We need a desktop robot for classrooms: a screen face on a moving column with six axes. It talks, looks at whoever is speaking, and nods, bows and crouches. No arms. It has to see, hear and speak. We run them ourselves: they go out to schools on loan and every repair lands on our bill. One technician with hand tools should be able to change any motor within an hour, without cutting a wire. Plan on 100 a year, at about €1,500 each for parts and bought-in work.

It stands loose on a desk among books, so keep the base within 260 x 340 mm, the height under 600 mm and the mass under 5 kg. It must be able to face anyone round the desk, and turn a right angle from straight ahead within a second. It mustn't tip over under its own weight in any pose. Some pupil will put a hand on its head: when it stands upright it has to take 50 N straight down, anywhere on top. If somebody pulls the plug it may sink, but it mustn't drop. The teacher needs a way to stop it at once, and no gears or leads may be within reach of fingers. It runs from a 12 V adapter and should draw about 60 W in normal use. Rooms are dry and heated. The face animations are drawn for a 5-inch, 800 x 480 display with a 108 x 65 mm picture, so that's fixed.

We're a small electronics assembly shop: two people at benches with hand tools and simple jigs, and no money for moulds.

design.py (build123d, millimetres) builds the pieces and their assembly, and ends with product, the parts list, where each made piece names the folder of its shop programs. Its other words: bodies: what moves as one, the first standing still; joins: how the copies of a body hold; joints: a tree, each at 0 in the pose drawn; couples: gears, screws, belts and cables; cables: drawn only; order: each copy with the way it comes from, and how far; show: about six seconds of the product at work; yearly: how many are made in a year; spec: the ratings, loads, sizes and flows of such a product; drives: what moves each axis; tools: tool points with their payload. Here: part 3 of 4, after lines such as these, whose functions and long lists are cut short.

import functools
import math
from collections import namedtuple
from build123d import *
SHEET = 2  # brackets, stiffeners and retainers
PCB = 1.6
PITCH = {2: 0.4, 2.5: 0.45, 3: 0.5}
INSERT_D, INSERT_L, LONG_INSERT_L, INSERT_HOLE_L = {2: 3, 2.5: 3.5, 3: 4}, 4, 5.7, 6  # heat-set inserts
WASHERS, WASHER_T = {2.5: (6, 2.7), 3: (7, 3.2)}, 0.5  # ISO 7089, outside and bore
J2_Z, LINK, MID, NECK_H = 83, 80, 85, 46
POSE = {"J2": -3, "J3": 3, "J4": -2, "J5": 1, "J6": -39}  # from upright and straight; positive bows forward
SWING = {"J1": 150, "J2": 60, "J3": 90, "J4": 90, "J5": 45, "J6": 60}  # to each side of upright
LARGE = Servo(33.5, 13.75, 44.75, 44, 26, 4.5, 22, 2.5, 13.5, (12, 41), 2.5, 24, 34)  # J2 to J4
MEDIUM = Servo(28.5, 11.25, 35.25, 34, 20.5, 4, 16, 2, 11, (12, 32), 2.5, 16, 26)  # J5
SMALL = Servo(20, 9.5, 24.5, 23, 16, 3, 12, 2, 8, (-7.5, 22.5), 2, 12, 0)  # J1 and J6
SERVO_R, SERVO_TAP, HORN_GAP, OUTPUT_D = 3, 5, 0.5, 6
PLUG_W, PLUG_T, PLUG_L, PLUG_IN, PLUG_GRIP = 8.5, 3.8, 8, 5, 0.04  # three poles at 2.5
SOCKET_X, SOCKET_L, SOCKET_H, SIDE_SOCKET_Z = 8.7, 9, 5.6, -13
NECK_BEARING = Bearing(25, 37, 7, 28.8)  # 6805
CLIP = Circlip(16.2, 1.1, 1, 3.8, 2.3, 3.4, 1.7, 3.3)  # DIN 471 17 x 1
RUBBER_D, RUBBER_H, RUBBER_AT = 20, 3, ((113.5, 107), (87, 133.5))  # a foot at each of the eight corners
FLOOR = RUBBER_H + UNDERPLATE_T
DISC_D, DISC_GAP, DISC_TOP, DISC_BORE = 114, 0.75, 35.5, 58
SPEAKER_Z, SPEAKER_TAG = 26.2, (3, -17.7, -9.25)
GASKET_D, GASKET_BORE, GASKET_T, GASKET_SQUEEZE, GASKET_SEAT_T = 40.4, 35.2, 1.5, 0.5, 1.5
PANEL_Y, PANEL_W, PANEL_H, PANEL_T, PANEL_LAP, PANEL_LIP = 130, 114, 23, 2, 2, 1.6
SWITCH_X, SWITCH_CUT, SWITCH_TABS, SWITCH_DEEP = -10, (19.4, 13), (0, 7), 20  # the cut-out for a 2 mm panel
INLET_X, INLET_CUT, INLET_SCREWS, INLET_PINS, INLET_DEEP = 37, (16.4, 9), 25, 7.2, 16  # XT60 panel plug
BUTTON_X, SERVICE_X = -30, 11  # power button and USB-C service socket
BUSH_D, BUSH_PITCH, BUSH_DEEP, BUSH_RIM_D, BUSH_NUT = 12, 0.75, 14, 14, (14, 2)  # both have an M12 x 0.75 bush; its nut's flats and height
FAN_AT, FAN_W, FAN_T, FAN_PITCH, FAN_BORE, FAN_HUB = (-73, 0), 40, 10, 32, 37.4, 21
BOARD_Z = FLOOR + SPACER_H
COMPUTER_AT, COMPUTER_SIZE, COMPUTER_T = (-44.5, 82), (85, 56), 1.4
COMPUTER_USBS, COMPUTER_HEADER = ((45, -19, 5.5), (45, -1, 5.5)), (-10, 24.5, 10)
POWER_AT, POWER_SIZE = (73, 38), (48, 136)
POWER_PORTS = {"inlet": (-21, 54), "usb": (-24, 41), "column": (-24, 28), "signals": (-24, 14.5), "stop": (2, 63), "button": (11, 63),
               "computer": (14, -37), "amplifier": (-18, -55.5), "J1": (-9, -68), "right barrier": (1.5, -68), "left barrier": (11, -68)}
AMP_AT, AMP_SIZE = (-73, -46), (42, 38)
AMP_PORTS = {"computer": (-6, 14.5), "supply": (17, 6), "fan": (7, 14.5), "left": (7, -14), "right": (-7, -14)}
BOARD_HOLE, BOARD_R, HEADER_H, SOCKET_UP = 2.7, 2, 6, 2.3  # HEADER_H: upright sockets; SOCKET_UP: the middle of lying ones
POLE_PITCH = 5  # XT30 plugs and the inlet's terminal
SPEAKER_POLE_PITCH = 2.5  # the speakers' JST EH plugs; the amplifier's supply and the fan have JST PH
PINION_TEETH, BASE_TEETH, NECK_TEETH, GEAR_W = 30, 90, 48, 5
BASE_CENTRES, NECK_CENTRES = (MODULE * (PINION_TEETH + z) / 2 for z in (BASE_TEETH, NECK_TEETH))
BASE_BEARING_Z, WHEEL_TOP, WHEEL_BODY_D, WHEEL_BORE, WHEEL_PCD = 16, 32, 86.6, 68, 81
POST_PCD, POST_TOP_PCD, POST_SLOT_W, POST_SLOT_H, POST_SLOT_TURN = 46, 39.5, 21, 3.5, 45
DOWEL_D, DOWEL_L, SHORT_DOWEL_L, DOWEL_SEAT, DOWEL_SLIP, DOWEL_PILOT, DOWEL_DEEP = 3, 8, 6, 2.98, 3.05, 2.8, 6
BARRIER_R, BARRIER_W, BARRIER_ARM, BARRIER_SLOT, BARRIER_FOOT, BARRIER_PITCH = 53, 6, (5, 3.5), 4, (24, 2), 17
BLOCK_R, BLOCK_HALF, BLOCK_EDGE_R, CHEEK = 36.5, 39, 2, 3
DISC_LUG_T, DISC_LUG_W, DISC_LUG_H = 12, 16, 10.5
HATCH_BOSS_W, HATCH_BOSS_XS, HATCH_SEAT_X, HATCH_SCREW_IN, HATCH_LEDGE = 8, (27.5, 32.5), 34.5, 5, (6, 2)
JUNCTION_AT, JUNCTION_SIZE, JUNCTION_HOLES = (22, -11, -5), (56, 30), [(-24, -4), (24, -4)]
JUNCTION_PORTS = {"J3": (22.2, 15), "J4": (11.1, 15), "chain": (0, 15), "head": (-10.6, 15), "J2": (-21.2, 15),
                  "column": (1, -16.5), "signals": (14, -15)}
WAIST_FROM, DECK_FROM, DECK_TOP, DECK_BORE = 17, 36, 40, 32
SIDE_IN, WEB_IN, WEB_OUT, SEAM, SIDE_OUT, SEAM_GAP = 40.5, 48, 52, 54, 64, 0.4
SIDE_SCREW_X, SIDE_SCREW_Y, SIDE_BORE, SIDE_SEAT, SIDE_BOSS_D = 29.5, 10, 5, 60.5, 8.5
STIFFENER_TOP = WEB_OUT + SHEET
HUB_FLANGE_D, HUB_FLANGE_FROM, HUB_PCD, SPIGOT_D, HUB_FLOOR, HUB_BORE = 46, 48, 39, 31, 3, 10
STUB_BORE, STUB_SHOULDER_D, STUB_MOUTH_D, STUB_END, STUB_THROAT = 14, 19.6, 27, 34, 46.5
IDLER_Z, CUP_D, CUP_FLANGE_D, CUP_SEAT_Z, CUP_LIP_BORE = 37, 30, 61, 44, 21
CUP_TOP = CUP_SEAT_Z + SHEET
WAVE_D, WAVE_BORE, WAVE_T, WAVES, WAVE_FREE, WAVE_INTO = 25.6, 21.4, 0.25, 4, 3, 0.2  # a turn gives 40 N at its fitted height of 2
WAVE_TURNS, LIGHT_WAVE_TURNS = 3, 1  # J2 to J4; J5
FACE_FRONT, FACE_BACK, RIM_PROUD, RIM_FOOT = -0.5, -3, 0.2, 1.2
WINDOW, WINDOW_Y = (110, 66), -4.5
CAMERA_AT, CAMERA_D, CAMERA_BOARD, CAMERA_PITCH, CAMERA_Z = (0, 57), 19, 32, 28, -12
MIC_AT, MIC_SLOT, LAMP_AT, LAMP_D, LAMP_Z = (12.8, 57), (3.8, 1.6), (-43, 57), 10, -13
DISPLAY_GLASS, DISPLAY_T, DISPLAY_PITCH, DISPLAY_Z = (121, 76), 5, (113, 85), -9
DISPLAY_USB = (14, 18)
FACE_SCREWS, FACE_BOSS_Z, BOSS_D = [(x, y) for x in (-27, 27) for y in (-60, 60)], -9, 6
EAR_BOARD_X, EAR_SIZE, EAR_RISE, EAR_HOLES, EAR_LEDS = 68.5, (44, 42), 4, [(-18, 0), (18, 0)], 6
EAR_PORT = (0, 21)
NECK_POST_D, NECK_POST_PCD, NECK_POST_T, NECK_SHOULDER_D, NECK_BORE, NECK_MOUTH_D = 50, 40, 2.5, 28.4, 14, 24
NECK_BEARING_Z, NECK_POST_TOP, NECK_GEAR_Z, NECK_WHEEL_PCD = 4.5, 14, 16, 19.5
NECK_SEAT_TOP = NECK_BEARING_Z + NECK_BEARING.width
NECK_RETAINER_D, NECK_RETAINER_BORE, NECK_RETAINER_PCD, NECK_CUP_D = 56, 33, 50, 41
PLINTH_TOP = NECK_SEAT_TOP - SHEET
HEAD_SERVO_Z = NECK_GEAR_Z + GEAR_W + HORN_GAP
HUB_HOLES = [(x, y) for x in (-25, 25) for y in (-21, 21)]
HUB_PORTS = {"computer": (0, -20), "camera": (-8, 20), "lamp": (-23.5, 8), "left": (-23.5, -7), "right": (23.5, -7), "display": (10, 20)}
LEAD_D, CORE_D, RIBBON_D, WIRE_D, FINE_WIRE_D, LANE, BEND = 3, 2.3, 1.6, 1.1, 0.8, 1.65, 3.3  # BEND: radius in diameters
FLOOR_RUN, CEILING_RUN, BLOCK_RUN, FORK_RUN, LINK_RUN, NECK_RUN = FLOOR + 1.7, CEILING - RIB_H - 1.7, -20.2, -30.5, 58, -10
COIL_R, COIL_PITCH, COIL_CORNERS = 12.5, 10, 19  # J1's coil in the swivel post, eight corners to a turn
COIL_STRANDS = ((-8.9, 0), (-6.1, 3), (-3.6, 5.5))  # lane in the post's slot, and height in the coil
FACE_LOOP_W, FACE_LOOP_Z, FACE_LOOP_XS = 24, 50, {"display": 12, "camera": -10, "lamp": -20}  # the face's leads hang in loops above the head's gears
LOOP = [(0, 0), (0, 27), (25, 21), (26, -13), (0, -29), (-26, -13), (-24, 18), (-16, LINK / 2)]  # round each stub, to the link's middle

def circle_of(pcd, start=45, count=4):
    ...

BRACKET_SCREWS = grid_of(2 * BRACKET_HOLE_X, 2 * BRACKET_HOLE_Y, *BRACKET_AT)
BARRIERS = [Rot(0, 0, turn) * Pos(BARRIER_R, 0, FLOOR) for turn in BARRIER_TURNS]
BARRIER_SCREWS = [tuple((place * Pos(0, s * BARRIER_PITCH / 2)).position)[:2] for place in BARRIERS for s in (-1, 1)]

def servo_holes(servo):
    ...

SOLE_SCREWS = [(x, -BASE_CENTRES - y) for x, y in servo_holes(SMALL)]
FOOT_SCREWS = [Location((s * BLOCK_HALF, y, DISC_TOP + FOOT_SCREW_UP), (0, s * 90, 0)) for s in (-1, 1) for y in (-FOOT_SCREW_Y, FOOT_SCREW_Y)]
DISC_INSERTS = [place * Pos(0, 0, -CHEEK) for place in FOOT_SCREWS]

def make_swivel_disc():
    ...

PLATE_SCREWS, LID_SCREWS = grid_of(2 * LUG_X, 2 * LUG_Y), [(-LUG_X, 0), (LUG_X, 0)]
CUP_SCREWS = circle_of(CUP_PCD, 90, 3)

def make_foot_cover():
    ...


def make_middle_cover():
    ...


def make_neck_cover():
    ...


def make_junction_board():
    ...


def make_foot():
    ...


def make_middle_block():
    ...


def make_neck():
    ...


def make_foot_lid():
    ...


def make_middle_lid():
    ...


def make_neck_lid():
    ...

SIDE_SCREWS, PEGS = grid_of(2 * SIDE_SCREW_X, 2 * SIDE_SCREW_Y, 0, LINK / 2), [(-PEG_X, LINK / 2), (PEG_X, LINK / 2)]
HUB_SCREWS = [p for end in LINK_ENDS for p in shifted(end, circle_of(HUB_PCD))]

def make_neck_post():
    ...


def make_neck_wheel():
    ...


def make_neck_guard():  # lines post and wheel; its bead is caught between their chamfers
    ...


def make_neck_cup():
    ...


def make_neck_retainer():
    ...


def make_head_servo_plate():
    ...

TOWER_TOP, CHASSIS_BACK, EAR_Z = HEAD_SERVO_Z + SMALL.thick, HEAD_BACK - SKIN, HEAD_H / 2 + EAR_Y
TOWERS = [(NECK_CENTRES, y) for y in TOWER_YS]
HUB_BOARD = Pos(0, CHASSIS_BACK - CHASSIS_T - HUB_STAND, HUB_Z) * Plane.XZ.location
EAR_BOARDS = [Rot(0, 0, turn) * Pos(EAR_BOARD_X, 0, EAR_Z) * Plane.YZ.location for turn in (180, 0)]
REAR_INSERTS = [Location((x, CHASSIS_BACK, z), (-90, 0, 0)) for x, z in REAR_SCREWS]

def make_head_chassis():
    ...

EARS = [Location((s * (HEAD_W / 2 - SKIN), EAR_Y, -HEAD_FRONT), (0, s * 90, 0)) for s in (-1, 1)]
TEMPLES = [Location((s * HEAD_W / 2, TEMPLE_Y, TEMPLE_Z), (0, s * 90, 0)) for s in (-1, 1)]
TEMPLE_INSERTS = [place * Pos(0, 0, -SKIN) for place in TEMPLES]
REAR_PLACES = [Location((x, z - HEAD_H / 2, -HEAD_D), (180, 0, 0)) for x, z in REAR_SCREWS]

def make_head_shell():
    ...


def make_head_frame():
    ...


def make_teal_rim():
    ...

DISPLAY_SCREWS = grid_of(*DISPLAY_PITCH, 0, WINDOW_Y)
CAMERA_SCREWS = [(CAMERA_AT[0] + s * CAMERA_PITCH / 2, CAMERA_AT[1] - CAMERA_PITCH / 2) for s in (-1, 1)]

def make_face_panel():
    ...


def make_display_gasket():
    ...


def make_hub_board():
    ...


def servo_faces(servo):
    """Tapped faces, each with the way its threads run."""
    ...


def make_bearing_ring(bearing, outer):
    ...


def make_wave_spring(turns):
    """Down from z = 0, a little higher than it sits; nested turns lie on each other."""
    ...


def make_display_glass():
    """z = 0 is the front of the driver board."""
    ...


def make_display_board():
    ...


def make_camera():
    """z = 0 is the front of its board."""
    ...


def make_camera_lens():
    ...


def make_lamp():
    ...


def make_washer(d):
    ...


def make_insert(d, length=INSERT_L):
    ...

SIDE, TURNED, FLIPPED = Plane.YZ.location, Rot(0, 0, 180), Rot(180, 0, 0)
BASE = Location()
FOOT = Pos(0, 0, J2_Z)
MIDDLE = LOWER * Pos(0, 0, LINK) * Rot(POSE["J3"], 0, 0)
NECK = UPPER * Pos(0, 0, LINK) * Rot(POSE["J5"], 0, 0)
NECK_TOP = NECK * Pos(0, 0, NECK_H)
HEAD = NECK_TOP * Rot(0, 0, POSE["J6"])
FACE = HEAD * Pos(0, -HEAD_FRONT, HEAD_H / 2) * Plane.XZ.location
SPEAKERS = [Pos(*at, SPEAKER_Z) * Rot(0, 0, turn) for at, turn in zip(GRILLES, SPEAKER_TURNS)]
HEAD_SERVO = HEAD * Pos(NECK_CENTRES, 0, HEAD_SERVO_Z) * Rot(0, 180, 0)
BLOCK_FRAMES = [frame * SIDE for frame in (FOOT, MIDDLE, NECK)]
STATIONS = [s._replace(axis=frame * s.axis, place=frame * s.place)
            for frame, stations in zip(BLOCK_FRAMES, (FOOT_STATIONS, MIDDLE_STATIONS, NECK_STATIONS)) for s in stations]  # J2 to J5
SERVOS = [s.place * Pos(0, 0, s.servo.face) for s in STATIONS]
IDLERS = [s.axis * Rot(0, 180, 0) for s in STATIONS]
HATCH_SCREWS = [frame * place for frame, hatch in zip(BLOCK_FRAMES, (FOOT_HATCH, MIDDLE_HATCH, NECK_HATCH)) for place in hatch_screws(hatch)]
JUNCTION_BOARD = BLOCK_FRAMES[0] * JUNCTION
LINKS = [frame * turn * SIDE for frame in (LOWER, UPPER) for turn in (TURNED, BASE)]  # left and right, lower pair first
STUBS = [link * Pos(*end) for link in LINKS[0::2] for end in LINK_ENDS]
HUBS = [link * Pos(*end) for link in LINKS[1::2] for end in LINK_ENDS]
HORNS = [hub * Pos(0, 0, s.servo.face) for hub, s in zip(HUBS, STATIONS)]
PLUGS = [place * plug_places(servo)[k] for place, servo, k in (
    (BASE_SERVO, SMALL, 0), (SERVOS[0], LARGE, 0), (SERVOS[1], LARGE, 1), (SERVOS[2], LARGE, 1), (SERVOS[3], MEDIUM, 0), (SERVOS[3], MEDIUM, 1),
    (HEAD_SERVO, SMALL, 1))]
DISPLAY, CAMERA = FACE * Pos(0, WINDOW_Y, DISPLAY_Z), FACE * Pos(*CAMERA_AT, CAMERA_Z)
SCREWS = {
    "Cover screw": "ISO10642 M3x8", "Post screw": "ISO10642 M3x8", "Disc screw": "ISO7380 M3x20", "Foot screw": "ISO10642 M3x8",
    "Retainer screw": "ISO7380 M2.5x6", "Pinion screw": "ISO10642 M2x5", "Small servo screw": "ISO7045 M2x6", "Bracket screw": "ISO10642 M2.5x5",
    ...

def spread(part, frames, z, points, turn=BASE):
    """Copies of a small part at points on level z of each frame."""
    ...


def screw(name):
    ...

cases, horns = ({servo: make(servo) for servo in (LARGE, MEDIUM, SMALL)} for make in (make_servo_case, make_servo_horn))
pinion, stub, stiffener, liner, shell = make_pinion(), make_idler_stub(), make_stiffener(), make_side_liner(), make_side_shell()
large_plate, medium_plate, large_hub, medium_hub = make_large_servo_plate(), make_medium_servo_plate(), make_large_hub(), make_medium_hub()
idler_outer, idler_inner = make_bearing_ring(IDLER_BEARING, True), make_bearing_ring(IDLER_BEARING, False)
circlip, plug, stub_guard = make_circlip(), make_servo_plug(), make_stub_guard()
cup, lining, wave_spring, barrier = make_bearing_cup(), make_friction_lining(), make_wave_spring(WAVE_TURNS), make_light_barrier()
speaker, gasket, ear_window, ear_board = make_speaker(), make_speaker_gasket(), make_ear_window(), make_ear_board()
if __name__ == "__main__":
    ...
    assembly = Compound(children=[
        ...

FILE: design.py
        *spread(screw("Bracket screw"), [BASE], RUBBER_H - SHEET, BRACKET_SCREWS, FLIPPED),  # Bracket screw
        *spread(screw("Sole screw"), [BASE], RUBBER_H - SHEET, SOLE_SCREWS, FLIPPED),  # Sole screw
        *[place * barrier for place in BARRIERS],  # Light barrier
        *spread(screw("Barrier screw"), [BASE], FLOOR + BARRIER_FOOT[1], BARRIER_SCREWS),  # Barrier screw
        BASE * make_swivel_disc(),  # Swivel disc-1
        *spread(make_washer(3), [BASE], DISC_TOP + DISC_LUG_H, circle_of(WHEEL_PCD)),  # Disc washer
        *spread(screw("Disc screw"), [BASE], DISC_TOP + DISC_LUG_H + WASHER_T, circle_of(WHEEL_PCD)),  # Disc screw
        *[place * make_insert(3, LONG_INSERT_L) for place in DISC_INSERTS],  # Disc insert
        NECK_TOP * make_neck_post(),  # Neck post-1
        *spread(make_insert(3), [NECK], DECK_TOP, circle_of(NECK_POST_PCD)),  # Neck insert
        *spread(screw("Neck post screw"), [NECK], DECK_TOP + NECK_POST_T, circle_of(NECK_POST_PCD)),  # Neck post screw
        NECK_TOP * Pos(0, 0, NECK_BEARING_Z) * make_bearing_ring(NECK_BEARING, False),  # Neck bearing inner ring-1
        NECK_TOP * Pos(0, 0, NECK_BEARING_Z) * make_bearing_ring(NECK_BEARING, True),  # Neck bearing outer ring-1
        NECK_TOP * make_neck_wheel(),  # Neck wheel-1
        *spread(screw("Neck wheel screw"), [NECK_TOP], NECK_GEAR_Z + GEAR_W, circle_of(NECK_WHEEL_PCD)),  # Neck wheel screw
        NECK_TOP * make_neck_guard(),  # Neck guard-1
        HEAD * make_neck_cup(),  # Neck cup-1
        HEAD * Pos(0, 0, NECK_SEAT_TOP) * make_neck_retainer(),  # Neck retainer-1
        *spread(make_insert(2.5), [HEAD], PLINTH_TOP, circle_of(NECK_RETAINER_PCD)),  # Neck cup insert
        *spread(screw("Neck cup screw"), [HEAD], NECK_SEAT_TOP + SHEET, circle_of(NECK_RETAINER_PCD)),  # Neck cup screw
        HEAD * Pos(NECK_CENTRES, 0, TOWER_TOP) * make_head_servo_plate(),  # Head servo plate-1
        *spread(screw("Small servo screw"), [HEAD_SERVO], -SMALL.thick - SHEET, servo_holes(SMALL), FLIPPED),  # Small servo screw
        *spread(make_insert(3), [HEAD], TOWER_TOP, TOWERS),  # Tower insert
        *spread(screw("Tower screw"), [HEAD], TOWER_TOP + SHEET, TOWERS),  # Tower screw
        # the blocks and their servos
        FOOT * SIDE * make_foot(),  # Foot-1
        FOOT * SIDE * make_foot_lid(),  # Foot lid-1
        *[place * screw("Foot screw") for place in FOOT_SCREWS],  # Foot screw
        MIDDLE * SIDE * make_middle_block(),  # Middle block-1
        MIDDLE * SIDE * make_middle_lid(),  # Middle lid-1
        NECK * SIDE * make_neck(),  # Neck-1
        NECK * SIDE * make_neck_lid(),  # Neck lid-1
        FOOT * SIDE * make_foot_cover(),  # Foot cover-1
        MIDDLE * SIDE * make_middle_cover(),  # Middle cover-1
        NECK * SIDE * make_neck_cover(),  # Neck cover-1
        *[place * make_insert(2.5) for place in HATCH_SCREWS],  # Hatch insert
        *spread(screw("Hatch screw"), HATCH_SCREWS, HATCH_SEAT_X - HATCH_BOSS_XS[1], [(0, 0)]),  # Hatch screw
        JUNCTION_BOARD * make_junction_board(),  # Junction board-1
        *spread(make_insert(2.5), [JUNCTION_BOARD], 0, JUNCTION_HOLES),  # Junction insert
        *spread(screw("Junction screw"), [JUNCTION_BOARD], PCB, JUNCTION_HOLES),  # Junction screw
        *[place * cases[LARGE] for place in SERVOS[:3]],  # Large servo
        SERVOS[3] * cases[MEDIUM],  # Medium servo-1
        *[place * horns[LARGE] for place in HORNS[:3]],  # Large servo horn
        HORNS[3] * horns[MEDIUM],  # Medium servo horn-1
        *[place * large_plate for place in SERVOS[:3]],  # Large servo plate
        SERVOS[3] * medium_plate,  # Medium servo plate-1
        *spread(screw("Servo screw"), SERVOS[:3], SHEET, servo_holes(LARGE)),  # Servo screw
        *spread(screw("Servo screw"), SERVOS[3:], SHEET, servo_holes(MEDIUM)),  # Servo screw
        *spread(make_insert(3), SERVOS, 0, PLATE_SCREWS + LID_SCREWS),  # Plate insert
        *spread(screw("Plate screw"), SERVOS, SHEET, PLATE_SCREWS),  # Plate screw

        *spread(screw("Short lid screw"), [s.place for s in STATIONS[:3]], BLOCK_HALF, LID_SCREWS),  # Short lid screw
        *spread(screw("Long lid screw"), [STATIONS[3].place], BLOCK_HALF, LID_SCREWS),  # Long lid screw
        *[place * plug for place in PLUGS],  # Servo plug
        # the idlers
        *[place * cup for place in IDLERS],  # Bearing cup
        *spread(make_insert(2.5), IDLERS, CUP_SEAT_Z, CUP_SCREWS),  # Cup insert
        *spread(make_washer(2.5), IDLERS, CUP_TOP, CUP_SCREWS),  # Cup washer
        *spread(screw("Cup screw"), IDLERS, CUP_TOP + WASHER_T, CUP_SCREWS),  # Cup screw
        *[place * Pos(0, 0, CUP_SEAT_Z) * wave_spring for place in IDLERS[:3]],  # Wave spring
        IDLERS[3] * Pos(0, 0, CUP_SEAT_Z) * make_wave_spring(LIGHT_WAVE_TURNS),  # Light wave spring-1
        *[place * Pos(0, 0, IDLER_Z) * idler_outer for place in IDLERS],  # Idler bearing outer ring
        *[place * Pos(0, 0, IDLER_Z) * idler_inner for place in STUBS],  # Idler bearing inner ring
        *[place * Pos(0, 0, IDLER_Z - CLIP.thick) * circlip for place in STUBS],  # Circlip
        *[place * Pos(0, 0, CUP_TOP) * lining for place in STUBS],  # Friction lining
        # the side links
        *[place * large_hub for place in HUBS[:3]],  # Large hub
        HUBS[3] * medium_hub,  # Medium hub-1
        *spread(screw("Large horn screw"), HORNS[:3], LARGE.horn_h + HUB_FLOOR, circle_of(LARGE.horn_pcd)),  # Large horn screw
        *spread(screw("Medium horn screw"), HORNS[3:], MEDIUM.horn_h + HUB_FLOOR, circle_of(MEDIUM.horn_pcd)),  # Medium horn screw
        *[place * stub for place in STUBS],  # Idler stub
        *[place * stub_guard for place in STUBS],  # Stub guard
        *[place * Pos(0, 0, WEB_OUT) * stiffener for place in LINKS],  # Stiffener
        *spread(screw("Hub screw"), LINKS, STIFFENER_TOP, HUB_SCREWS),  # Hub screw
        *[place * liner for place in LINKS],  # Side liner
        *spread(make_insert(2.5), LINKS, WEB_OUT, SIDE_SCREWS),  # Liner insert
        *[place * shell for place in LINKS],  # Side shell
        *spread(screw("Shell screw"), LINKS, SIDE_SEAT, SIDE_SCREWS),  # Shell screw
        # the head
        HEAD * make_head_chassis(),  # Head chassis-1
        HEAD * HUB_BOARD * make_hub_board(),  # Hub board-1
        *[HEAD * place * ear_board for place in EAR_BOARDS],  # Ear board
        *spread(screw("Chassis screw"), [HEAD * HUB_BOARD], PCB, HUB_HOLES),  # Chassis screw
        *spread(screw("Chassis screw"), [HEAD * place for place in EAR_BOARDS], PCB, EAR_HOLES),  # Chassis screw
        *[HEAD * place * make_insert(2.5) for place in REAR_INSERTS],  # Rear insert
        FACE * make_head_shell(),  # Head shell-1
        *[FACE * place * screw("Rear screw") for place in REAR_PLACES],  # Rear screw
        *[FACE * place * ear_window for place in EARS],  # Ear window
        FACE * make_head_frame(),  # Head frame-1
        *[FACE * place * make_insert(2) for place in TEMPLE_INSERTS],  # Temple insert
        *[FACE * place * screw("Temple screw") for place in TEMPLES],  # Temple screw
        FACE * make_teal_rim(),  # Teal rim-1
        FACE * make_face_panel(),  # Face panel-1
        FACE * Pos(0, WINDOW_Y, FACE_BACK - GASKET_T) * make_display_gasket(),  # Display gasket-1
        DISPLAY * make_display_glass(),  # Display-1
        DISPLAY * make_display_board(),  # Display board-1
        CAMERA * make_camera(),  # Camera-1
        CAMERA * Pos(0, 0, FACE_FRONT - CAMERA_Z - 2.2) * make_camera_lens(),  # Camera lens-1
        FACE * Pos(*LAMP_AT, LAMP_Z) * make_lamp(),  # Lamp-1
        *spread(screw("Face screw"), [FACE], FACE_BOSS_Z - 2, FACE_SCREWS, FLIPPED),  # Face screw
        *spread(screw("Face screw"), [FACE], DISPLAY_Z - PCB, DISPLAY_SCREWS, FLIPPED),  # Face screw
        *spread(screw("Face screw"), [FACE], CAMERA_Z - PCB, CAMERA_SCREWS, FLIPPED),  # Face screw
    ])


# ======================================================================== product
def point(frame, *xyz):
    return [round(v, 2) for v in (frame * Pos(*xyz)).position]


def way(frame, *xyz):
    return [round(v, 5) for v in (frame * Pos(*xyz)).position - frame.position]


def copies(name, count, group=0):
    """The names of one group of count copies; groups are numbered from 0."""
    return [f"{name}-{group * count + k + 1}" for k in range(count)]


def put(names, direction=None, travel=30):
    names = [names] if isinstance(names, str) else names
    return {"put": names, "from": direction, "travel": travel} if direction else {"put": names}


def group(name, *steps):
    return {"group": name, "steps": list(steps)}


def made(name, material, finish):
    return {name: {"folder": name.lower().replace(" ", "_"), "material": material, "finish": finish}}


def thread(d, x, y, start, end, male=False):
    return {"male": male, "d": d, "pitch": PITCH.get(d, BUSH_PITCH), "from": [x, y, start], "to": [x, y, end]}


def servo_unit(name, servo, bought, grams, horn_grams):
    return {name: {"bought": bought, "material": "aluminium and pa66", "finish": "black plastic", "grams": grams,
                   "threads": [thread(servo.hole_m, x, y, z, z + down * SERVO_TAP) for z, down in servo_faces(servo) for x, y in servo_holes(servo)]},
            f"{name} horn": {"bought": bought, "material": "steel", "finish": "zinc steel", "grams": horn_grams,
                             "threads": [thread(servo.horn_m, x, y, servo.horn_h, HORN_GAP) for x, y in circle_of(servo.horn_pcd)]}}


def unit(bought, *parts):
    return {name: {"bought": bought, "material": material, "finish": finish, "grams": grams} for name, material, finish, grams in parts}


WHITE = "#e9e6dd paint"
PIECES = {}
for name in ("Base cover", "Swivel disc", "Foot", "Foot lid", "Middle block", "Middle lid", "Neck", "Neck lid", "Side liner", "Side shell",
             "Head shell", "Head frame", "Foot cover", "Middle cover", "Neck cover"):
    PIECES |= made(name, "PA12", WHITE)
for name in ("Swivel post", "Swivel wheel", "Neck post", "Neck wheel", "Idler stub", "Large hub", "Medium hub", "Inner retainer", "Neck cup"):
    PIECES |= made(name, "aluminium 6061-T6", "aluminium")
for name in ("Stiffener", "Large servo plate", "Medium servo plate", "Head servo plate", "Outer retainer", "Neck retainer"):
    PIECES |= made(name, "aluminium 5052-H32", "aluminium")
for name in ("Power board", "Amplifier board", "Hub board", "Ear board", "Junction board"):
    PIECES |= made(name, "FR4", "green")
for name, material, finish in (("Underplate", "mild steel S235", "black paint"), ("Port panel", "ABS", "dark grey plastic"),
                               ("Speaker gasket", "foam", "black foam"), ("Display gasket", "foam", "black foam"),
                               ("Harness pad", "foam", "black foam"), ("Stub guard", "PA12", "grey plastic"), ("Neck guard", "PA12", "grey plastic"),
                               ("Pinion", "brass C360", "brass"), ("Head chassis", "PA12", "grey plastic"), ("Teal rim", "PETG", "#35b8a6 plastic"),
                               ("Face panel", "PETG", "#0d0d0e plastic"), ("Swivel bracket", "mild steel S235", "zinc steel"),
                               ("Bearing cup", "aluminium 6061-T6", "aluminium"), ("Friction lining", "cork", "cork"),
                               ("Ear window", "resin", "#b9c4bd plastic")):  # frosted and translucent
    PIECES |= made(name, material, finish)
PIECES |= {name: {"bought": size} for name, size in SCREWS.items()}
PIECES["Shell screw"]["finish"] = PIECES["Temple screw"]["finish"] = "blackened steel"
PIECES["Foot screw"]["finish"] = "zinc steel"
PIECES |= {f"{name} insert": {"bought": f"INSERT M{d}x{LONG_INSERT_L if name == 'Disc' else INSERT_L}"}
           for name, d in (("Cover", 3), ("Disc", 3), ("Plate", 3), ("Neck", 3), ("Tower", 3), ("Liner", 2.5), ("Rear", 2.5), ("Temple", 2),
                           ("Cup", 2.5), ("Hatch", 2.5), ("Junction", 2.5), ("Neck cup", 2.5))}
PIECES |= {f"{name} bearing {ring} ring": {"bought": f"BEARING {number}"} for name, number in (("Idler", 6803), ("Neck", 6805))
           for ring in ("inner", "outer")}
PIECES |= unit("ball bearing 16009 ZZ, 45 x 75 x 10", ("Base bearing inner ring", "bearing steel", "ground steel", 60),
               ("Base bearing outer ring", "bearing steel", "ground steel", 110))
PIECES |= servo_unit("Large servo", LARGE, "bus servo 33.5 x 58.5 x 44, 12 V 4.4 A, 10.6 N m stall, 272:1 metal gears, magnetic encoder", 150, 15)
PIECES |= servo_unit("Medium servo", MEDIUM, "bus servo 28.5 x 46.5 x 34, 12 V 2.3 A, 4.1 N m stall, 353:1 metal gears, magnetic encoder", 74, 8)
PIECES |= servo_unit("Small servo", SMALL, "bus servo 20 x 34 x 26, 12 V 0.9 A, 1 N m stall, 288:1 metal gears, magnetic encoder", 20, 3)
PIECES |= unit("shaft circlip DIN 471 17 x 1, groove 16.2 x 1.1", ("Circlip", "spring steel", "blackened spring steel", 0.82))
for name, turns in (("Wave spring", WAVE_TURNS), ("Light wave spring", LIGHT_WAVE_TURNS)):
    PIECES |= unit(f"wave spring for a 26 bore, {turns} x {WAVE_T} thick, free height {WAVE_FREE}, {40 * turns} N at 2",
                   (name, "spring steel", "blackened spring steel", round(0.3 * turns, 1)))
for name in ("Circlip", "Wave spring", "Light wave spring"):
    PIECES[name]["flexible"] = True
PIECES |= unit("keyed crimp plug of the bus servos, 3 poles at 2.5 mm, 3 A lasting", ("Servo plug", "pa66", "white plastic", 0.3))
PIECES |= unit("full-range driver, 40 mm square frame, 18 deep, 4 ohm 3 W", ("Speaker", "steel, ferrite and paper", "black plastic", 44))
PIECES |= unit("axial fan 40 x 40 x 10, 5 V 0.9 W, 11 m3/h", ("Fan", "pbt, glass-filled", "black plastic", 10),
               ("Fan rotor", "pbt, glass-filled", "dark grey plastic", 7))
PIECES |= unit("rectangular rocker switch 21 x 15, cut-out 19.4 x 13, 1-pole, 10 A", ("Stop switch", "pa66", "black plastic", 3),
               ("Stop switch rocker", "pa66", "red plastic", 1))
PIECES |= unit("XT60 panel plug with M3 nuts, 2 poles, 30 A", ("Power inlet", "pa66 and brass", "yellow plastic", 7))
PIECES["Power inlet"]["threads"] = [thread(3, s * INLET_SCREWS / 2, 0, 0, -4.5) for s in (-1, 1)]
PIECES |= unit("momentary push button, M12 x 0.75 bush, 1-pole, 1 A", ("Power button", "pa66", "black plastic", 3))
PIECES |= unit("USB-C panel socket with lead, M12 x 0.75 bush", ("Service socket", "pa66", "black plastic", 3))
PIECES |= unit("panel nut M12 x 0.75, 14 across, 2 high", ("Panel nut", "brass", "chrome", 1))
PIECES["Power button"]["threads"] = PIECES["Service socket"]["threads"] = [thread(BUSH_D, 0, 0, 0, -BUSH_DEEP, True)]
PIECES["Panel nut"]["threads"] = [thread(BUSH_D, 0, 0, 0, BUSH_NUT[1])]
PIECES |= unit("slotted light barrier with lead, slot 4, logic output, 3.3 V 0.05 W", ("Light barrier", "polycarbonate", "black plastic", 2))
PIECES |= unit("single-board computer 85 x 56 with wireless network and heat sink, 5 V 6 W", ("Computer", "glass epoxy board", "green", 50))
PIECES |= unit("5-inch USB display 800 x 480, 5 V 2 W", ("Display", "glass", "#23272e plastic", 85),
               ("Display board", "glass epoxy board", "blue plastic", 40))
PIECES |= unit("USB camera module 32 x 32 with microphone, 5 V 1 W", ("Camera", "glass epoxy board and abs", "black plastic", 11),
               ("Camera lens", "glass", "#39404a plastic", 0.2))
PIECES |= unit("brass distance tube 5 x 2.7, 6 long", ("Board spacer", "brass", "brass", 0.7))
PIECES |= {"Lamp": {"bought": "LED 10", "finish": "clear"}, "Rubber foot": {"bought": f"FOOT {RUBBER_D}x{RUBBER_H}"},
           "Dowel": {"bought": f"ISO2338 {DOWEL_D}x{DOWEL_L}"}, "Disc washer": {"bought": "ISO7089 M3"}, "Fan nut": {"bought": "ISO4032 M3"},
           "Bracket dowel": {"bought": f"ISO2338 {DOWEL_D}x{SHORT_DOWEL_L}"}, "Cup washer": {"bought": "ISO7089 M2.5"}}

SIZES = ("Large", "Large", "Large", "Medium")  # J2 to J5
BLOCKS = ("Foot-1", "Middle block-1", "Middle block-1", "Neck-1")
STATION_PLUGS = (["Servo plug-2"], ["Servo plug-3"], ["Servo plug-4"], ["Servo plug-5", "Servo plug-6"])
SPRINGS = (*copies("Wave spring", 3), "Light wave spring-1")
HATCHES = {"Foot cover-1": range(1, 5), "Middle cover-1": range(5, 9), "Neck cover-1": range(9, 11)}  # the numbers of their screws


def sized(k, piece, count=1):
    """The copies at pitch joint k (0 is J2) of a piece that comes in two sizes."""
    return copies(f"{SIZES[k]} {piece}", count, k % 3)


def lid_screws(k):
    return copies("Short lid screw" if k < 3 else "Long lid screw", 2, k % 3)


def of_hatch(cover, piece):
    return [f"Hatch {piece}-{n}" for n in HATCHES[cover]]


def hatch_copies(cover):
    return [cover, *of_hatch(cover, "insert"), *of_hatch(cover, "screw")]


def station_copies(k):
    names = [n for piece, count in (("Servo screw", 4), ("Plate insert", 6), ("Plate screw", 4), ("Bearing cup", 1), ("Cup insert", 3),
                                    ("Cup washer", 3), ("Cup screw", 3), ("Idler bearing outer ring", 1)) for n in copies(piece, count, k)]
    return names + sized(k, "servo") + sized(k, "servo plate") + lid_screws(k) + [SPRINGS[k]] + STATION_PLUGS[k]


def pair_copies(pair):
    names = [n for piece, count in (("Stiffener", 2), ("Side liner", 2), ("Side shell", 2), ("Idler stub", 2), ("Idler bearing inner ring", 2),
                                    ("Circlip", 2), ("Stub guard", 2), ("Friction lining", 2), ("Hub screw", 16), ("Liner insert", 8),
                                    ("Shell screw", 8)) for n in copies(piece, count, pair)]
    return names + [n for k in (2 * pair, 2 * pair + 1) for n in sized(k, "servo horn") + sized(k, "hub") + sized(k, "horn screw", 4)]


HEAD_SERVO_SCREWS = copies("Small servo screw", 4)
BODIES = {
    "base": ["Underplate-1"],
    "base pinion": ["Small servo horn-1", "Pinion-1", *copies("Pinion screw", 4)],
    "foot": ["Swivel wheel-1", "Base bearing outer ring-1", "Outer retainer-1", *copies("Retainer screw", 4, 1), "Swivel disc-1",
             *copies("Disc screw", 4), *copies("Disc washer", 4), *copies("Disc insert", 4),
             "Foot-1", "Foot lid-1", *copies("Foot screw", 4), *station_copies(0), *hatch_copies("Foot cover-1"),
             "Junction board-1", *copies("Junction insert", 2), *copies("Junction screw", 2)],
    "lower links": pair_copies(0),
    "middle": ["Middle block-1", "Middle lid-1", *station_copies(1), *station_copies(2), *hatch_copies("Middle cover-1")],
    "upper links": pair_copies(1),
    "neck": ["Neck-1", "Neck lid-1", *station_copies(3), "Neck post-1", *copies("Neck insert", 4), *copies("Neck post screw", 4),
             "Neck bearing inner ring-1", "Neck wheel-1", *copies("Neck wheel screw", 4), "Neck guard-1", *hatch_copies("Neck cover-1")],
    "head": [f"{name}-1" for name in ("Head chassis", "Neck bearing outer ring", "Neck retainer", "Head servo plate", "Hub board", "Head shell",
                                      "Head frame", "Teal rim", "Face panel", "Display gasket", "Display", "Display board", "Camera", "Camera lens",
                                      "Lamp", "Neck cup")]
    + [n for name, count in (("Tower insert", 2), ("Tower screw", 2), ("Ear board", 2), ("Ear window", 2), ("Chassis screw", 8), ("Rear insert", 4),
                             ("Rear screw", 4), ("Temple insert", 2), ("Temple screw", 2), ("Face screw", 10), ("Neck cup insert", 4),
                             ("Neck cup screw", 4)) for n in copies(name, count)]
    + ["Small servo-2", "Servo plug-7", *HEAD_SERVO_SCREWS],
    "head pinion": ["Small servo horn-2", "Pinion-2", *copies("Pinion screw", 4, 1)]}

JOINS = [[name, host, kind] for names, host, kind in (
    (copies("Rubber foot", 8), "Underplate-1", "glue"), (copies("Dowel", 2) + copies("Bracket dowel", 2), "Underplate-1", "press"),
    (copies("Cover insert", 6), "Base cover-1", "press"), (["Stop switch-1"], "Port panel-1", "snap"),
    (["Base bearing inner ring-1"], "Swivel post-1", "press"), (["Base bearing outer ring-1"], "Swivel wheel-1", "press"),
    (["Harness pad-1"], "Swivel post-1", "glue"), (copies("Disc insert", 4), "Swivel disc-1", "press"),
    (["Servo plug-1"], "Small servo-1", "press"), (["Servo plug-7"], "Small servo-2", "press"),
    *[(copies("Plate insert", 6, k) + copies("Cup insert", 3, k), BLOCKS[k], "press") for k in range(4)],
    *[(of_hatch(cover, "insert"), host, "press") for cover, host in zip(HATCHES, dict.fromkeys(BLOCKS))],
    (copies("Junction insert", 2), "Foot-1", "press"),
    *[(STATION_PLUGS[k], sized(k, "servo")[0], "press") for k in range(4)],
    *[(copies(name, 1, k), f"Idler stub-{k + 1}", kind)
      for name, kind in (("Idler bearing inner ring", "press"), ("Stub guard", "snap"), ("Friction lining", "glue")) for k in range(4)],
    *[(copies("Liner insert", 4, k), f"Side liner-{k + 1}", "press") for k in range(4)],
    (copies("Neck insert", 4), "Neck-1", "press"), (["Neck bearing inner ring-1"], "Neck post-1", "press"),
    (["Neck bearing outer ring-1"], "Neck cup-1", "press"),
    (copies("Neck cup insert", 4) + copies("Tower insert", 2) + copies("Rear insert", 4), "Head chassis-1", "press"),
    (copies("Temple insert", 2), "Head frame-1", "press"), (copies("Ear window", 2), "Head shell-1", "glue"),
    (["Lamp-1", "Display gasket-1"], "Face panel-1", "glue")) for name in names]

ABOVE, BELOW, RIGHT, LEFT, BEHIND, AHEAD = [0, 0, 1], [0, 0, -1], [1, 0, 0], [-1, 0, 0], [0, 1, 0], [0, -1, 0]
HEAD_UP, HEAD_AHEAD, HEAD_BEHIND, HEAD_RIGHT, HEAD_LEFT = (way(HEAD, *v) for v in ((0, 0, 1), (0, -1, 0), (0, 1, 0), (1, 0, 0), (-1, 0, 0)))


def plug_step(k):
    return put(f"Servo plug-{k}", way(PLUGS[k - 1], 0, 0, 1), PLUG_L)


def hatch_plug_step(k, frame, *moves):
    """A plug that hangs on a lead from the column comes in through the rear hatch; moves: in its block, from in front of its socket outward."""
    return {"put": [f"Servo plug-{k}"], "path": [way(PLUGS[k - 1], 0, 0, PLUG_L), *[way(frame, *move) for move in moves]]}


def servo_steps(k):
    """A pitch joint's inserts and servo go into their block; the short leads of J2 and J6 are plugged in on the bench."""
    drive, plugs = f"J{k + 2} servo", {0: [plug_step(2)], 3: [plug_step(6)]}.get(k, [])
    entry = {"put": [f"@{drive}"], "path": [way(NECK, 0, 0, -4), [70, 0, 0]]} if k == 3 else put(f"@{drive}", RIGHT, 70)
    return [put(copies("Plate insert", 6, k), RIGHT), put(copies("Cup insert", 3, k), LEFT),
            group(drive, put(sized(k, "servo") + sized(k, "servo horn")), *plugs, put(sized(k, "servo plate"), RIGHT),
                  put(copies("Servo screw", 4, k), RIGHT)),
            entry, put(copies("Plate screw", 4, k), RIGHT)]


def idler_steps(k):
    """The idler is built aside. Its screws are tightened while a jig holds the stub in line with the hub."""
    one = lambda name: f"{name}-{k + 1}"
    return [group(one("idler"), put(one("Idler stub")), put(one("Friction lining"), RIGHT), put(one("Bearing cup"), RIGHT), put(SPRINGS[k], RIGHT),
                  put([one("Idler bearing outer ring"), one("Idler bearing inner ring")], RIGHT), put(one("Circlip"), RIGHT),
                  put(one("Stub guard"), LEFT)),
            put(one("@idler"), LEFT), put(copies("Cup washer", 3, k), LEFT), put(copies("Cup screw", 3, k), LEFT)]


def block_steps(name, lid_name, cover, frame, ks):
    return [put(name), put(of_hatch(cover, "insert"), way(frame, *BEHIND)), *[s for k in ks for s in servo_steps(k)], put(lid_name, RIGHT),
            *[s for k in ks for s in (put(lid_screws(k), RIGHT), put(sized(k, "hub"), RIGHT, 40), put(sized(k, "horn screw", 4), RIGHT, 40),
                                      *idler_steps(k))]]


def pair_steps(pair, carried):
    """The left link goes onto the lower stub, the next block's stub into it, then the right link closes the fork."""
    left, right = 2 * pair, 2 * pair + 1
    link = lambda k, out: [put(f"Side liner-{k + 1}"), put(copies("Liner insert", 4, k), out), put(f"Stiffener-{k + 1}", out)]
    return [group(f"left link {pair + 1}", *link(left, LEFT)), put(f"@left link {pair + 1}", LEFT, 40), put(copies("Hub screw", 4, 2 * left), LEFT),
            carried, put(f"@{carried['group']}", RIGHT, 40), put(copies("Hub screw", 4, 2 * left + 1), LEFT),
            group(f"right link {pair + 1}", *link(right, RIGHT)), put(f"@right link {pair + 1}", RIGHT, 40),
            put(copies("Hub screw", 8, right), RIGHT)]


# J1's coil lies in the post before the swivel is screwed down. The four leads above the foot are threaded through the stubs, plugs and all, as the
# column grows; each bearing's inner ring is backed by a sleeve as its journal goes in; the teeth are greased. The steps leave these out
# Service: with two plugs drawn behind the foot's cover, the column lifts off the disc (four screws); disc and base cover then lift off the wired
# underplate. A pitch servo is unplugged behind its cover and comes out on the right, behind shell, link, hub and lid, while the left link carries
# the column. The face comes off by its two side screws.
ORDER = [
    put("Underplate-1"), put(copies("Dowel", 2), ABOVE), put(copies("Bracket dowel", 2), BELOW),
    group("swivel", put("Swivel wheel-1"), put(["Base bearing outer ring-1", "Base bearing inner ring-1"], BELOW), put("Outer retainer-1", BELOW),
          put(copies("Retainer screw", 4, 1), BELOW),
          put("Swivel post-1", BELOW), put("Inner retainer-1", ABOVE), put(copies("Retainer screw", 4), ABOVE), put("Harness pad-1", BELOW)),
    put("@swivel", ABOVE), put(copies("Post screw", 4), BELOW),
    *[put(f"Light barrier-{k + 1}", way(place, 1, 0, 0), 15) for k, place in enumerate(BARRIERS)], put(copies("Barrier screw", 4), ABOVE),
    put("Swivel bracket-1", BELOW), put(copies("Bracket screw", 4), BELOW),
    group("J1 servo", put(["Small servo-1", "Small servo horn-1"]), put("Pinion-1", ABOVE), put(copies("Pinion screw", 4), ABOVE)),
    put("@J1 servo", ABOVE, 40), put(copies("Sole screw", 4), BELOW), plug_step(1),
    put(copies("Board spacer", 14), ABOVE), put(["Power board-1", "Amplifier board-1"], ABOVE), put("Computer-1", ABOVE),
    put(copies("Board screw", 14), ABOVE),
    put(["Fan-1", "Fan rotor-1"], ABOVE), put(copies("Fan screw", 4), BELOW), put(copies("Fan nut", 4), ABOVE),
    group("ports", put("Port panel-1"), put(["Stop switch-1", "Stop switch rocker-1"], BEHIND), put("Power inlet-1", AHEAD),
          put(copies("Inlet screw", 2), BEHIND), put(["Power button-1", "Service socket-1"], BEHIND), put(copies("Panel nut", 2), AHEAD)),
    put("@ports", ABOVE),
    group("cover", put("Base cover-1"), put(copies("Cover insert", 6), BELOW), put(copies("Speaker gasket", 2), BELOW),
          put(copies("Speaker", 2), BELOW), put(copies("Speaker screw", 8), BELOW)),
    put("@cover", ABOVE, 50), put(copies("Cover screw", 6), BELOW), put(copies("Rubber foot", 8), BELOW),
    group("disc", put("Swivel disc-1"), put(copies("Disc insert", 2), LEFT), put(copies("Disc insert", 2, 1), RIGHT)), put("@disc", ABOVE),
    put(copies("Disc washer", 4), ABOVE), put(copies("Disc screw", 4), ABOVE),
    group("foot", *block_steps("Foot-1", "Foot lid-1", "Foot cover-1", FOOT, [0]), put(copies("Junction insert", 2), BEHIND),
          put("Junction board-1", BEHIND), put(copies("Junction screw", 2), BEHIND)),
    put("@foot", ABOVE), put(copies("Foot screw", 2), LEFT), put(copies("Foot screw", 2, 1), RIGHT),
    *pair_steps(0, group("middle", *block_steps("Middle block-1", "Middle lid-1", "Middle cover-1", MIDDLE, [1, 2]))),
    *[hatch_plug_step(k, MIDDLE, (-SOCKET_H, 0, 0), (0, 60, 0)) for k in (3, 4)],
    *pair_steps(1, group("neck", *block_steps("Neck-1", "Neck lid-1", "Neck cover-1", NECK, [3]), put(copies("Neck insert", 4), HEAD_UP),
                         put("Neck post-1", HEAD_UP), put(copies("Neck post screw", 4), HEAD_UP))),
    hatch_plug_step(5, NECK, (0, 0, -16), (0, 60, 0)),
    group("chassis", put("Head chassis-1"), put(copies("Tower insert", 2) + copies("Neck cup insert", 4), HEAD_UP),
          put(copies("Rear insert", 4), HEAD_BEHIND),
          group("neck cup", put("Neck cup-1"), put(["Neck bearing outer ring-1", "Neck bearing inner ring-1"], HEAD_UP)),
          put("@neck cup", HEAD_UP, 120), put("Neck retainer-1", HEAD_UP), put(copies("Neck cup screw", 4), HEAD_UP),
          put("Hub board-1", HEAD_AHEAD, 100), put(copies("Chassis screw", 4), HEAD_AHEAD),
          put("Ear board-1", HEAD_LEFT), put(copies("Chassis screw", 2, 2), HEAD_LEFT), put("Ear board-2", HEAD_RIGHT),
          put(copies("Chassis screw", 2, 3), HEAD_RIGHT)),
    put("@chassis", HEAD_UP), put("Neck guard-1", HEAD_UP, 120), put("Neck wheel-1", HEAD_UP, 120), put(copies("Neck wheel screw", 4), HEAD_UP),
    group("J6 servo", put(["Small servo-2", "Small servo horn-2"]), put("Pinion-2", way(HEAD, 0, 0, -1)),
          put(copies("Pinion screw", 4, 1), way(HEAD, 0, 0, -1)), put("Head servo plate-1", HEAD_UP), put(HEAD_SERVO_SCREWS, HEAD_UP)),
    put("@J6 servo", HEAD_UP, 110), put(copies("Tower screw", 2), HEAD_UP), plug_step(7),
    group("shell", put("Head shell-1"), *[{"put": [f"Ear window-{k + 1}"], "path": [way(HEAD, x, 0, 0), way(HEAD, 0, -80, 0)]}
                                          for k, x in enumerate((10, -10))]),
    put("@shell", HEAD_BEHIND, 110), put(copies("Rear screw", 4), HEAD_BEHIND),
    group("face", put("Head frame-1"), put("Temple insert-1", HEAD_LEFT), put("Temple insert-2", HEAD_RIGHT), put("Teal rim-1", HEAD_AHEAD),
          put("Face panel-1", HEAD_AHEAD), put(copies("Face screw", 4), HEAD_BEHIND),
          put("Display gasket-1", HEAD_BEHIND), put(["Display-1", "Display board-1"], HEAD_BEHIND), put(["Camera-1", "Camera lens-1"], HEAD_BEHIND),
          put(copies("Face screw", 10)[4:], HEAD_BEHIND), put("Lamp-1", HEAD_BEHIND)),
    put("@face", HEAD_AHEAD), put("Temple screw-1", HEAD_LEFT), put("Temple screw-2", HEAD_RIGHT),
    *[put(names, way(frame, *BEHIND)) for cover, frame in zip(HATCHES, (FOOT, MIDDLE, NECK)) for names in (cover, of_hatch(cover, "screw"))],
    *[step for k, out in enumerate((LEFT, RIGHT, LEFT, RIGHT)) for step in (put(f"Side shell-{k + 1}", out), put(copies("Shell screw", 4, k), out))]]


def on(body, frame, *corners):
    return [(body, (frame * Pos(*corner)).position) for corner in corners]


def cable(d, finish, *runs):
    """A lead along straight runs, with every corner rounded."""
    corners = [corner for run in runs for corner in run]
    ways = [(b - a).normalized() for (_, a), (_, b) in zip(corners, corners[1:])]
    through = [(*corners[0], ways[0])]
    for (body, at), into, out in zip(corners[1:], ways, ways[1:]):
        turn, radius = math.radians(into.get_angle(out)), BEND * d
        start, inward, steps = at - into * radius * math.tan(turn / 2), (out - into * math.cos(turn)).normalized(), math.ceil(turn / 0.9)
        for angle in (turn * k / steps for k in range(steps + 1)):
            through.append((body, start + (into * math.sin(angle) + inward * (1 - math.cos(angle))) * radius,
                            into * math.cos(angle) + inward * math.sin(angle)))
    through.append((*corners[-1], ways[-1]))
    return {"d": d, "finish": finish, "through": [[body, [round(v, 2) for v in at], [round(v, 3) for v in heading]] for body, at, heading in through]}


def plugged(body, k):
    """The back of servo plug k."""
    return on(body, PLUGS[k - 1], (0, 0, PLUG_L - PLUG_IN))


def port(at, ports, name, z, dx=0, dy=0):
    return (at[0] + ports[name][0] + dx, at[1] + ports[name][1] + dy, z)


def beside(corners, off):
    """The corners of a run that keeps off to the left of another."""
    ways = [(Vector(b) - Vector(a)).normalized() for a, b in zip(corners, corners[1:])]
    lefts = [Vector(-w.Y, w.X) for w in (ways[0], *ways, ways[-1])]
    return [Vector(corner) + (a + b) * off / (1 + a.dot(b)) for corner, a, b in zip(corners, lefts, lefts[1:])]


def coil_run(strand, start, x):
    """From a socket of the power board down to the floor, through the post's slot, and clockwise up its bore. x: where it heads for the slot."""
    lane, lift = COIL_STRANDS[strand]
    height = lambda turns: FLOOR_RUN + lift + COIL_PITCH * turns
    rounds = [(-COIL_R * math.sin(a) / math.cos(math.pi / 8), -COIL_R * math.cos(a) / math.cos(math.pi / 8), height(a / (2 * math.pi)))
              for a in ((k + 0.5) * math.pi / 4 for k in range(4, COIL_CORNERS))]
    slot = Rot(0, 0, POST_SLOT_TURN)
    return (on("base", BASE, start, (x, *start[1:]), (x, x + lane * math.sqrt(2), FLOOR_RUN))
            + on("base", slot, (COIL_R, lane, FLOOR_RUN), (0, lane, height(1 / 16)), (-COIL_R, lane, height(1 / 8)), (-COIL_R, COIL_R, height(3 / 8)),
                 *rounds[:-1]) + on("foot", slot, rounds[-1]))


def junction_port(name, out=0, dx=0):
    """In front of a socket of the junction board."""
    x, y = JUNCTION_PORTS[name]
    return on("foot", JUNCTION_BOARD, (x + dx, y + out * math.copysign(1, y), PCB + SOCKET_UP))


def link_run(pair, side, x):
    """Out through the lower stub, round it, across the left link, round the upper stub and in through it. side: -1 is the outer layer."""
    corners = beside(LOOP + [(-a, LINK - b) for a, b in reversed(LOOP)], x)
    corners[0].Y, corners[-1].Y = side * LANE, LINK - side * LANE
    return on(("lower links", "upper links")[pair], LINKS[2 * pair], *[(c.X, c.Y, LINK_RUN - side * LANE) for c in corners])


def lower_run(name, arch, side, x):
    """From the junction board in an arch over J2's servo, and up the lower left link."""
    z, top = BLOCK_RUN - side * LANE, JUNCTION_AT[1] + JUNCTION_PORTS[name][1] + arch
    return (junction_port(name) + junction_port(name, arch) + on("foot", BLOCK_FRAMES[0], (x, top, z), (x, side * LANE, z)) + link_run(0, side, x))


def column_run(name, arch, x):
    """On through the middle block's fork and up the upper left link."""
    z = BLOCK_RUN - LANE
    through = on("middle", BLOCK_FRAMES[1], (x, LANE, z), (x, MID / 3, FORK_RUN), (x, 2 * MID / 3, FORK_RUN), (x, MID - LANE, z))
    return lower_run(name, arch, -1, x) + through + link_run(1, -1, x)


def over(start, *between, end, z=CEILING_RUN):
    """Up from one upright socket, along under the cover and down into another."""
    return on("base", BASE, start, (*start[:2], z), *[(*p, z) for p in between], (*end[:2], z), end)


SERVO_LEAD, SIGNAL_LEAD, RIBBON = "black rubber", "dark grey rubber", "grey plastic"
WIRES = {1: "red plastic", 0: "yellow plastic", -1: "black plastic"}
TOP, LYING = BOARD_Z + PCB + HEADER_H, BOARD_Z + PCB + SOCKET_UP
MEDIUM_PLUGS = MEDIUM.face - MEDIUM.thick - SOCKET_H / 2
USB, SERVICE_USB, HEADER = ((COMPUTER_AT[0] + x, COMPUTER_AT[1] + y, BOARD_Z + z) for x, y, z in (*COMPUTER_USBS, COMPUTER_HEADER))
PANEL_Z, DISPLAY_BACK = FLOOR + PANEL_H / 2, -PCB - 7
SPEAKER_POLES = [(s, s * SPEAKER_POLE_PITCH / 2) for s in (1, -1)]


def power_port(name, z=LYING, dx=0, dy=0):
    return port(POWER_AT, POWER_PORTS, name, z, dx, dy)


def amp_port(name, z=TOP, dx=0, dy=0):
    return port(AMP_AT, AMP_PORTS, name, z, dx, dy)


def inlet_run(s):
    x, end = INLET_X + s * INLET_PINS / 2, power_port("inlet", PANEL_Z, dy=s * POLE_PITCH / 2)
    return on("base", BASE, (x, PANEL_Y - PANEL_T - INLET_DEEP, PANEL_Z), (x, end[1], PANEL_Z), end)


def barrier_run(k, name, *between):
    return (on("base", BARRIERS[k], (BARRIER_W / 2, 0, 4), (14, 0, 4))
            + on("base", BASE, *[(*p, FLOOR_RUN) for p in between], power_port(name, dy=-14), power_port(name)))


def from_hub(name, out, dx=0, dy=0):
    return on("head", HEAD * HUB_BOARD * Pos(*HUB_PORTS[name]), (dx, dy, PCB + HEADER_H), (dx, dy, out))


def to_face(name, dx=0):
    """From the hub board down through a service loop."""
    return from_hub(name, 22, dx) + on("head", HEAD, *[(FACE_LOOP_XS[name] + dx, s * FACE_LOOP_W / 2, FACE_LOOP_Z) for s in (1, -1)])

def speaker_tag(k, s):
    return on("base", SPEAKERS[k], (s * SPEAKER_TAG[0], SPEAKER_TAG[1] - 9, SPEAKER_TAG[2]), (s * SPEAKER_TAG[0], SPEAKER_TAG[1], SPEAKER_TAG[2]))


# Rails. 12 V, 18 A: an outside adapter, through the XT60 inlet and a 15 A fuse on the power board; one of its screws ties ground to the underplate.
#   Servo rail, 12 V, 4 A at rated torque and 13 A at most: a 16 A changeover relay, held in by the stop switch and the computer's RUN line in series.
#   At rest (stop, power off or power lost) the relay lays 0.22 ohm across the rail, so the motors brake. Linings and gear drag then hold J2 to J4
#   up to 1.3 N m, which covers the crouch and the bow, and J5 up to 0.45; from further out a joint sinks against them, at most to its stop lugs.
#   Logic rail, 5 V, 5 A, fused 3 A at 12 V: the power board's converter, ahead of the relay, for computer (1.2 A) and amplifier with fan (1.6 A).
#   Head rail, 12 V, fused 1 A: the hub board makes 5 V, 2 A of it for display, camera with microphone, lamp and both ear boards.
#   The power button tells the computer to stand the column upright, drop the relay, switch head and amplifier off and halt; a second press wakes it.
# Each servo has its own driver and encoder, and takes power and the half-duplex bus (buffered on the power board) by a three-core lead; 3 A plugs.
#   J1, 0.9 A: from the power board, fused 2 A. The others from the junction board, which two AWG 18 wires feed (XT30 plugs, fused 12 A).
#   J2, J3 and J4: a lead and a 3 A fuse each, the drivers limited to 3 A. J5 (limited to 2.1 A) and J6 (0.9 A): one chain with a 3 A fuse.
# Computer: 5 V, UART, RUN, AWAKE, the button and both light barriers by a ribbon from the power board; audio to the amplifier board; one USB port
#   to the service socket, and one, with no load on its 5 V, through power board and junction board to the hub board: display, camera and lights.
# Slack: J1 winds a coil of 2.4 turns in the post's bore, between radius 10.6 and 15.1; J2 to J5 each wind a flat loop round their stub, 200 long.
#   The leads of display, camera and lamp hang in loops, so that the face can be held 60 off the shell while they are plugged.
# Every lead ends in a keyed plug, or in a terminal at the inlet and the switches; only the plugs on the servos are drawn
CABLES = [
    # rear panel: supply, stop switch, power button and service socket
    *[cable(LEAD_D, WIRES[s], inlet_run(s)) for s in (1, -1)],
    *[cable(WIRE_D, WIRES[1], over((SWITCH_X + tab, PANEL_Y - SWITCH_DEEP + 3 + s, PANEL_Z + 2.4), end=power_port("stop", TOP, dy=s * 1.25)))
      for tab, s in zip(SWITCH_TABS, (1, -1))],
    cable(RIBBON_D, RIBBON, over((BUTTON_X, PANEL_Y - BUSH_DEEP - 1.5, PANEL_Z + 1), (0, 119), (66, 112), end=power_port("button", TOP))),
    cable(LEAD_D, SIGNAL_LEAD, on("base", BASE, (SERVICE_X, PANEL_Y - BUSH_DEEP, PANEL_Z), (SERVICE_X, *SERVICE_USB[1:]), SERVICE_USB)),
    # J1 and its light barriers
    cable(LEAD_D, SERVO_LEAD, on("base", BASE, power_port("J1"), power_port("J1", dy=-16)), on("base", PLUGS[0], (0, 0, 26)), plugged("base", 1)),
    cable(RIBBON_D, RIBBON, barrier_run(0, "left barrier", (-16, -92), (16, -92), (44, -66), (70, -62))),
    cable(RIBBON_D, RIBBON, barrier_run(1, "right barrier", (60, -54))),
    # the coil through J1: head rail, USB pair and bus in one lead, and the servo rail's two wires
    cable(LEAD_D, SIGNAL_LEAD, on("base", BASE, USB, (16, *USB[1:]), power_port("usb", dx=-17), power_port("usb"))),
    cable(LEAD_D, SIGNAL_LEAD, coil_run(0, power_port("signals"), 38), on("foot", BASE, (-17, 9, 32)),
          junction_port("signals", 12), junction_port("signals")),
    *[cable(CORE_D, WIRES[s], coil_run(strand, power_port("column", dy=s * POLE_PITCH / 2), x), on("foot", BASE, (-COIL_R, y, z)),
            junction_port("column", drop, s * POLE_PITCH / 2), junction_port("column", -7, s * POLE_PITCH / 2))
      for strand, s, x, y, z, drop in ((1, -1, 34, 5, 34, 20.5), (2, 1, 31, 10, 36.9, 18.5))],
    # from the junction board: J2, J3, J4, the chain to J5 and J6, and the head
    cable(LEAD_D, SERVO_LEAD, junction_port("J2"), junction_port("J2", 16), on("foot", PLUGS[1], (0, 0, 44)), plugged("foot", 2)),
    cable(LEAD_D, SERVO_LEAD, lower_run("J3", 19, 1, LANE),
          on("middle", BLOCK_FRAMES[1], *[(x, y, BLOCK_RUN + LANE) for x, y in ((LANE, -LANE), (22, 28), (14, 74))]),
          on("middle", PLUGS[2], (0, 0, 32)), plugged("middle", 3)),
    cable(LEAD_D, SERVO_LEAD, lower_run("J4", 24.5, 1, -LANE), on("middle", BLOCK_FRAMES[1], (-LANE, -LANE, BLOCK_RUN + LANE)),
          on("middle", PLUGS[3], (0, 0, 18)), plugged("middle", 4)),
    cable(LEAD_D, SERVO_LEAD, column_run("chain", 24.5, -LANE), on("neck", NECK, (-STUB_END, -LANE, LANE), (MEDIUM_PLUGS, -SOCKET_X, LANE)),
          plugged("neck", 5)),
    cable(LEAD_D, SERVO_LEAD, plugged("neck", 6), on("neck", NECK, (MEDIUM_PLUGS, SOCKET_X, 31), (NECK_RUN, 5.2, 38), (-1, 3.2, NECK_H + 3)),
          on("head", HEAD, (-2.8, 2, HEAD_SERVO_Z - SIDE_SOCKET_Z)), on("head", PLUGS[6], (0, 0, 8)), plugged("head", 7)),
    cable(LEAD_D, SIGNAL_LEAD, column_run("head", 20, LANE),
          on("neck", NECK, (NECK_RUN, LANE, LANE), (NECK_RUN, LANE, DECK_FROM), (-1, -1, NECK_H + 3), (-1, -1, NECK_H + 26)),
          from_hub("computer", 42)[::-1]),
    # in the base: computer, amplifier, fan and speakers
    cable(RIBBON_D, RIBBON, over(power_port("computer", TOP), (30, 88), end=(HEADER[0] - 15, *HEADER[1:]))),
    cable(RIBBON_D, RIBBON, over((HEADER[0] - 22, *HEADER[1:]), (-82, 60), end=amp_port("computer"))),
    cable(RIBBON_D, RIBBON, on("base", BASE, power_port("amplifier", TOP), power_port("amplifier", 26), (52, -56, 25), (16, -90, 18), (-16, -90, 18),
                                 (-36, -56, 25), amp_port("supply", 26), amp_port("supply"))),
    *[cable(WIRE_D, WIRES[s], over(amp_port("fan", dx=s), end=(FAN_AT[0] + 0.7 * s, FAN_AT[1] - 18, FLOOR + FAN_T), z=26)) for s in (1, -1)],
    *[cable(WIRE_D, WIRES[s], on("base", BASE, amp_port("left", dy=y), amp_port("left", 25, dy=y), amp_port("left", 25, 20, y)), speaker_tag(0, -s))
      for s, y in SPEAKER_POLES],
    *[cable(WIRE_D, WIRES[s], on("base", BASE, amp_port("right", dy=y), amp_port("right", CEILING_RUN, dy=y), (-32 + s, -56 + s, CEILING_RUN),
                                 (-22 + s, -116 + 2 * s, 17)), speaker_tag(1, -s)) for s, y in SPEAKER_POLES],
    # in the head: camera, display, lamp and ears
    cable(RIBBON_D, RIBBON, to_face("camera"), on("head", CAMERA, (0, -8, -20), (0, -8, -PCB - 5))),
    cable(RIBBON_D, RIBBON, to_face("display"), on("head", DISPLAY, (*DISPLAY_USB, -22), (*DISPLAY_USB, DISPLAY_BACK))),
    *[cable(WIRE_D, WIRES[s], to_face("lamp", s), on("head", FACE * Pos(*LAMP_AT, LAMP_Z), (s, 0, -14), (s, 0, -4))) for s in (1, -1)],
    *[cable(FINE_WIRE_D, WIRES[s], from_hub(name, 20 + out * s, dy=-2 * s),
            on("head", HEAD * board * Pos(*EAR_PORT), (s, 15, -14), (s, 15, PCB + 1.5), (s, 4, PCB + 1.5)))
      for name, out, board in zip(("left", "right"), (2, -2), EAR_BOARDS) for s in (1, 0, -1)]]


def hinge(name, carrier, moves, frame, axis):
    joint = {"name": name, "type": "hinge", "on": carrier, "moves": moves, "at": [round(v, 4) for v in frame.position], "axis": way(frame, *axis)}
    return joint | ({"range": [s * SWING[name] - POSE.get(name, 0) for s in (-1, 1)]} if name in SWING else {})


# Rated is a fifth of stall, and peak what the current limits leave; the swivels' spur stages pass 90 %. J1's encoder is ahead of its 3:1 stage;
# the two light barriers tell its turn, so every joint knows its angle at once. The controller holds no lean that asks more than 3 N m of J2
# (2.1 of the motor and the lining's drag); the level column asks 3.7, and is only passed through.
DRIVES = [("J1", "Small", 1, 0.54, 2.7, 60), ("J2", "Large", 1, 2.1, 7.2, 45), ("J3", "Large", 2, 2.1, 7.2, 60),
          ("J4", "Large", 3, 2.1, 7.2, 60), ("J5", "Medium", 1, 0.82, 3.7, 90), ("J6", "Small", 2, 0.29, 1.44, 90)]
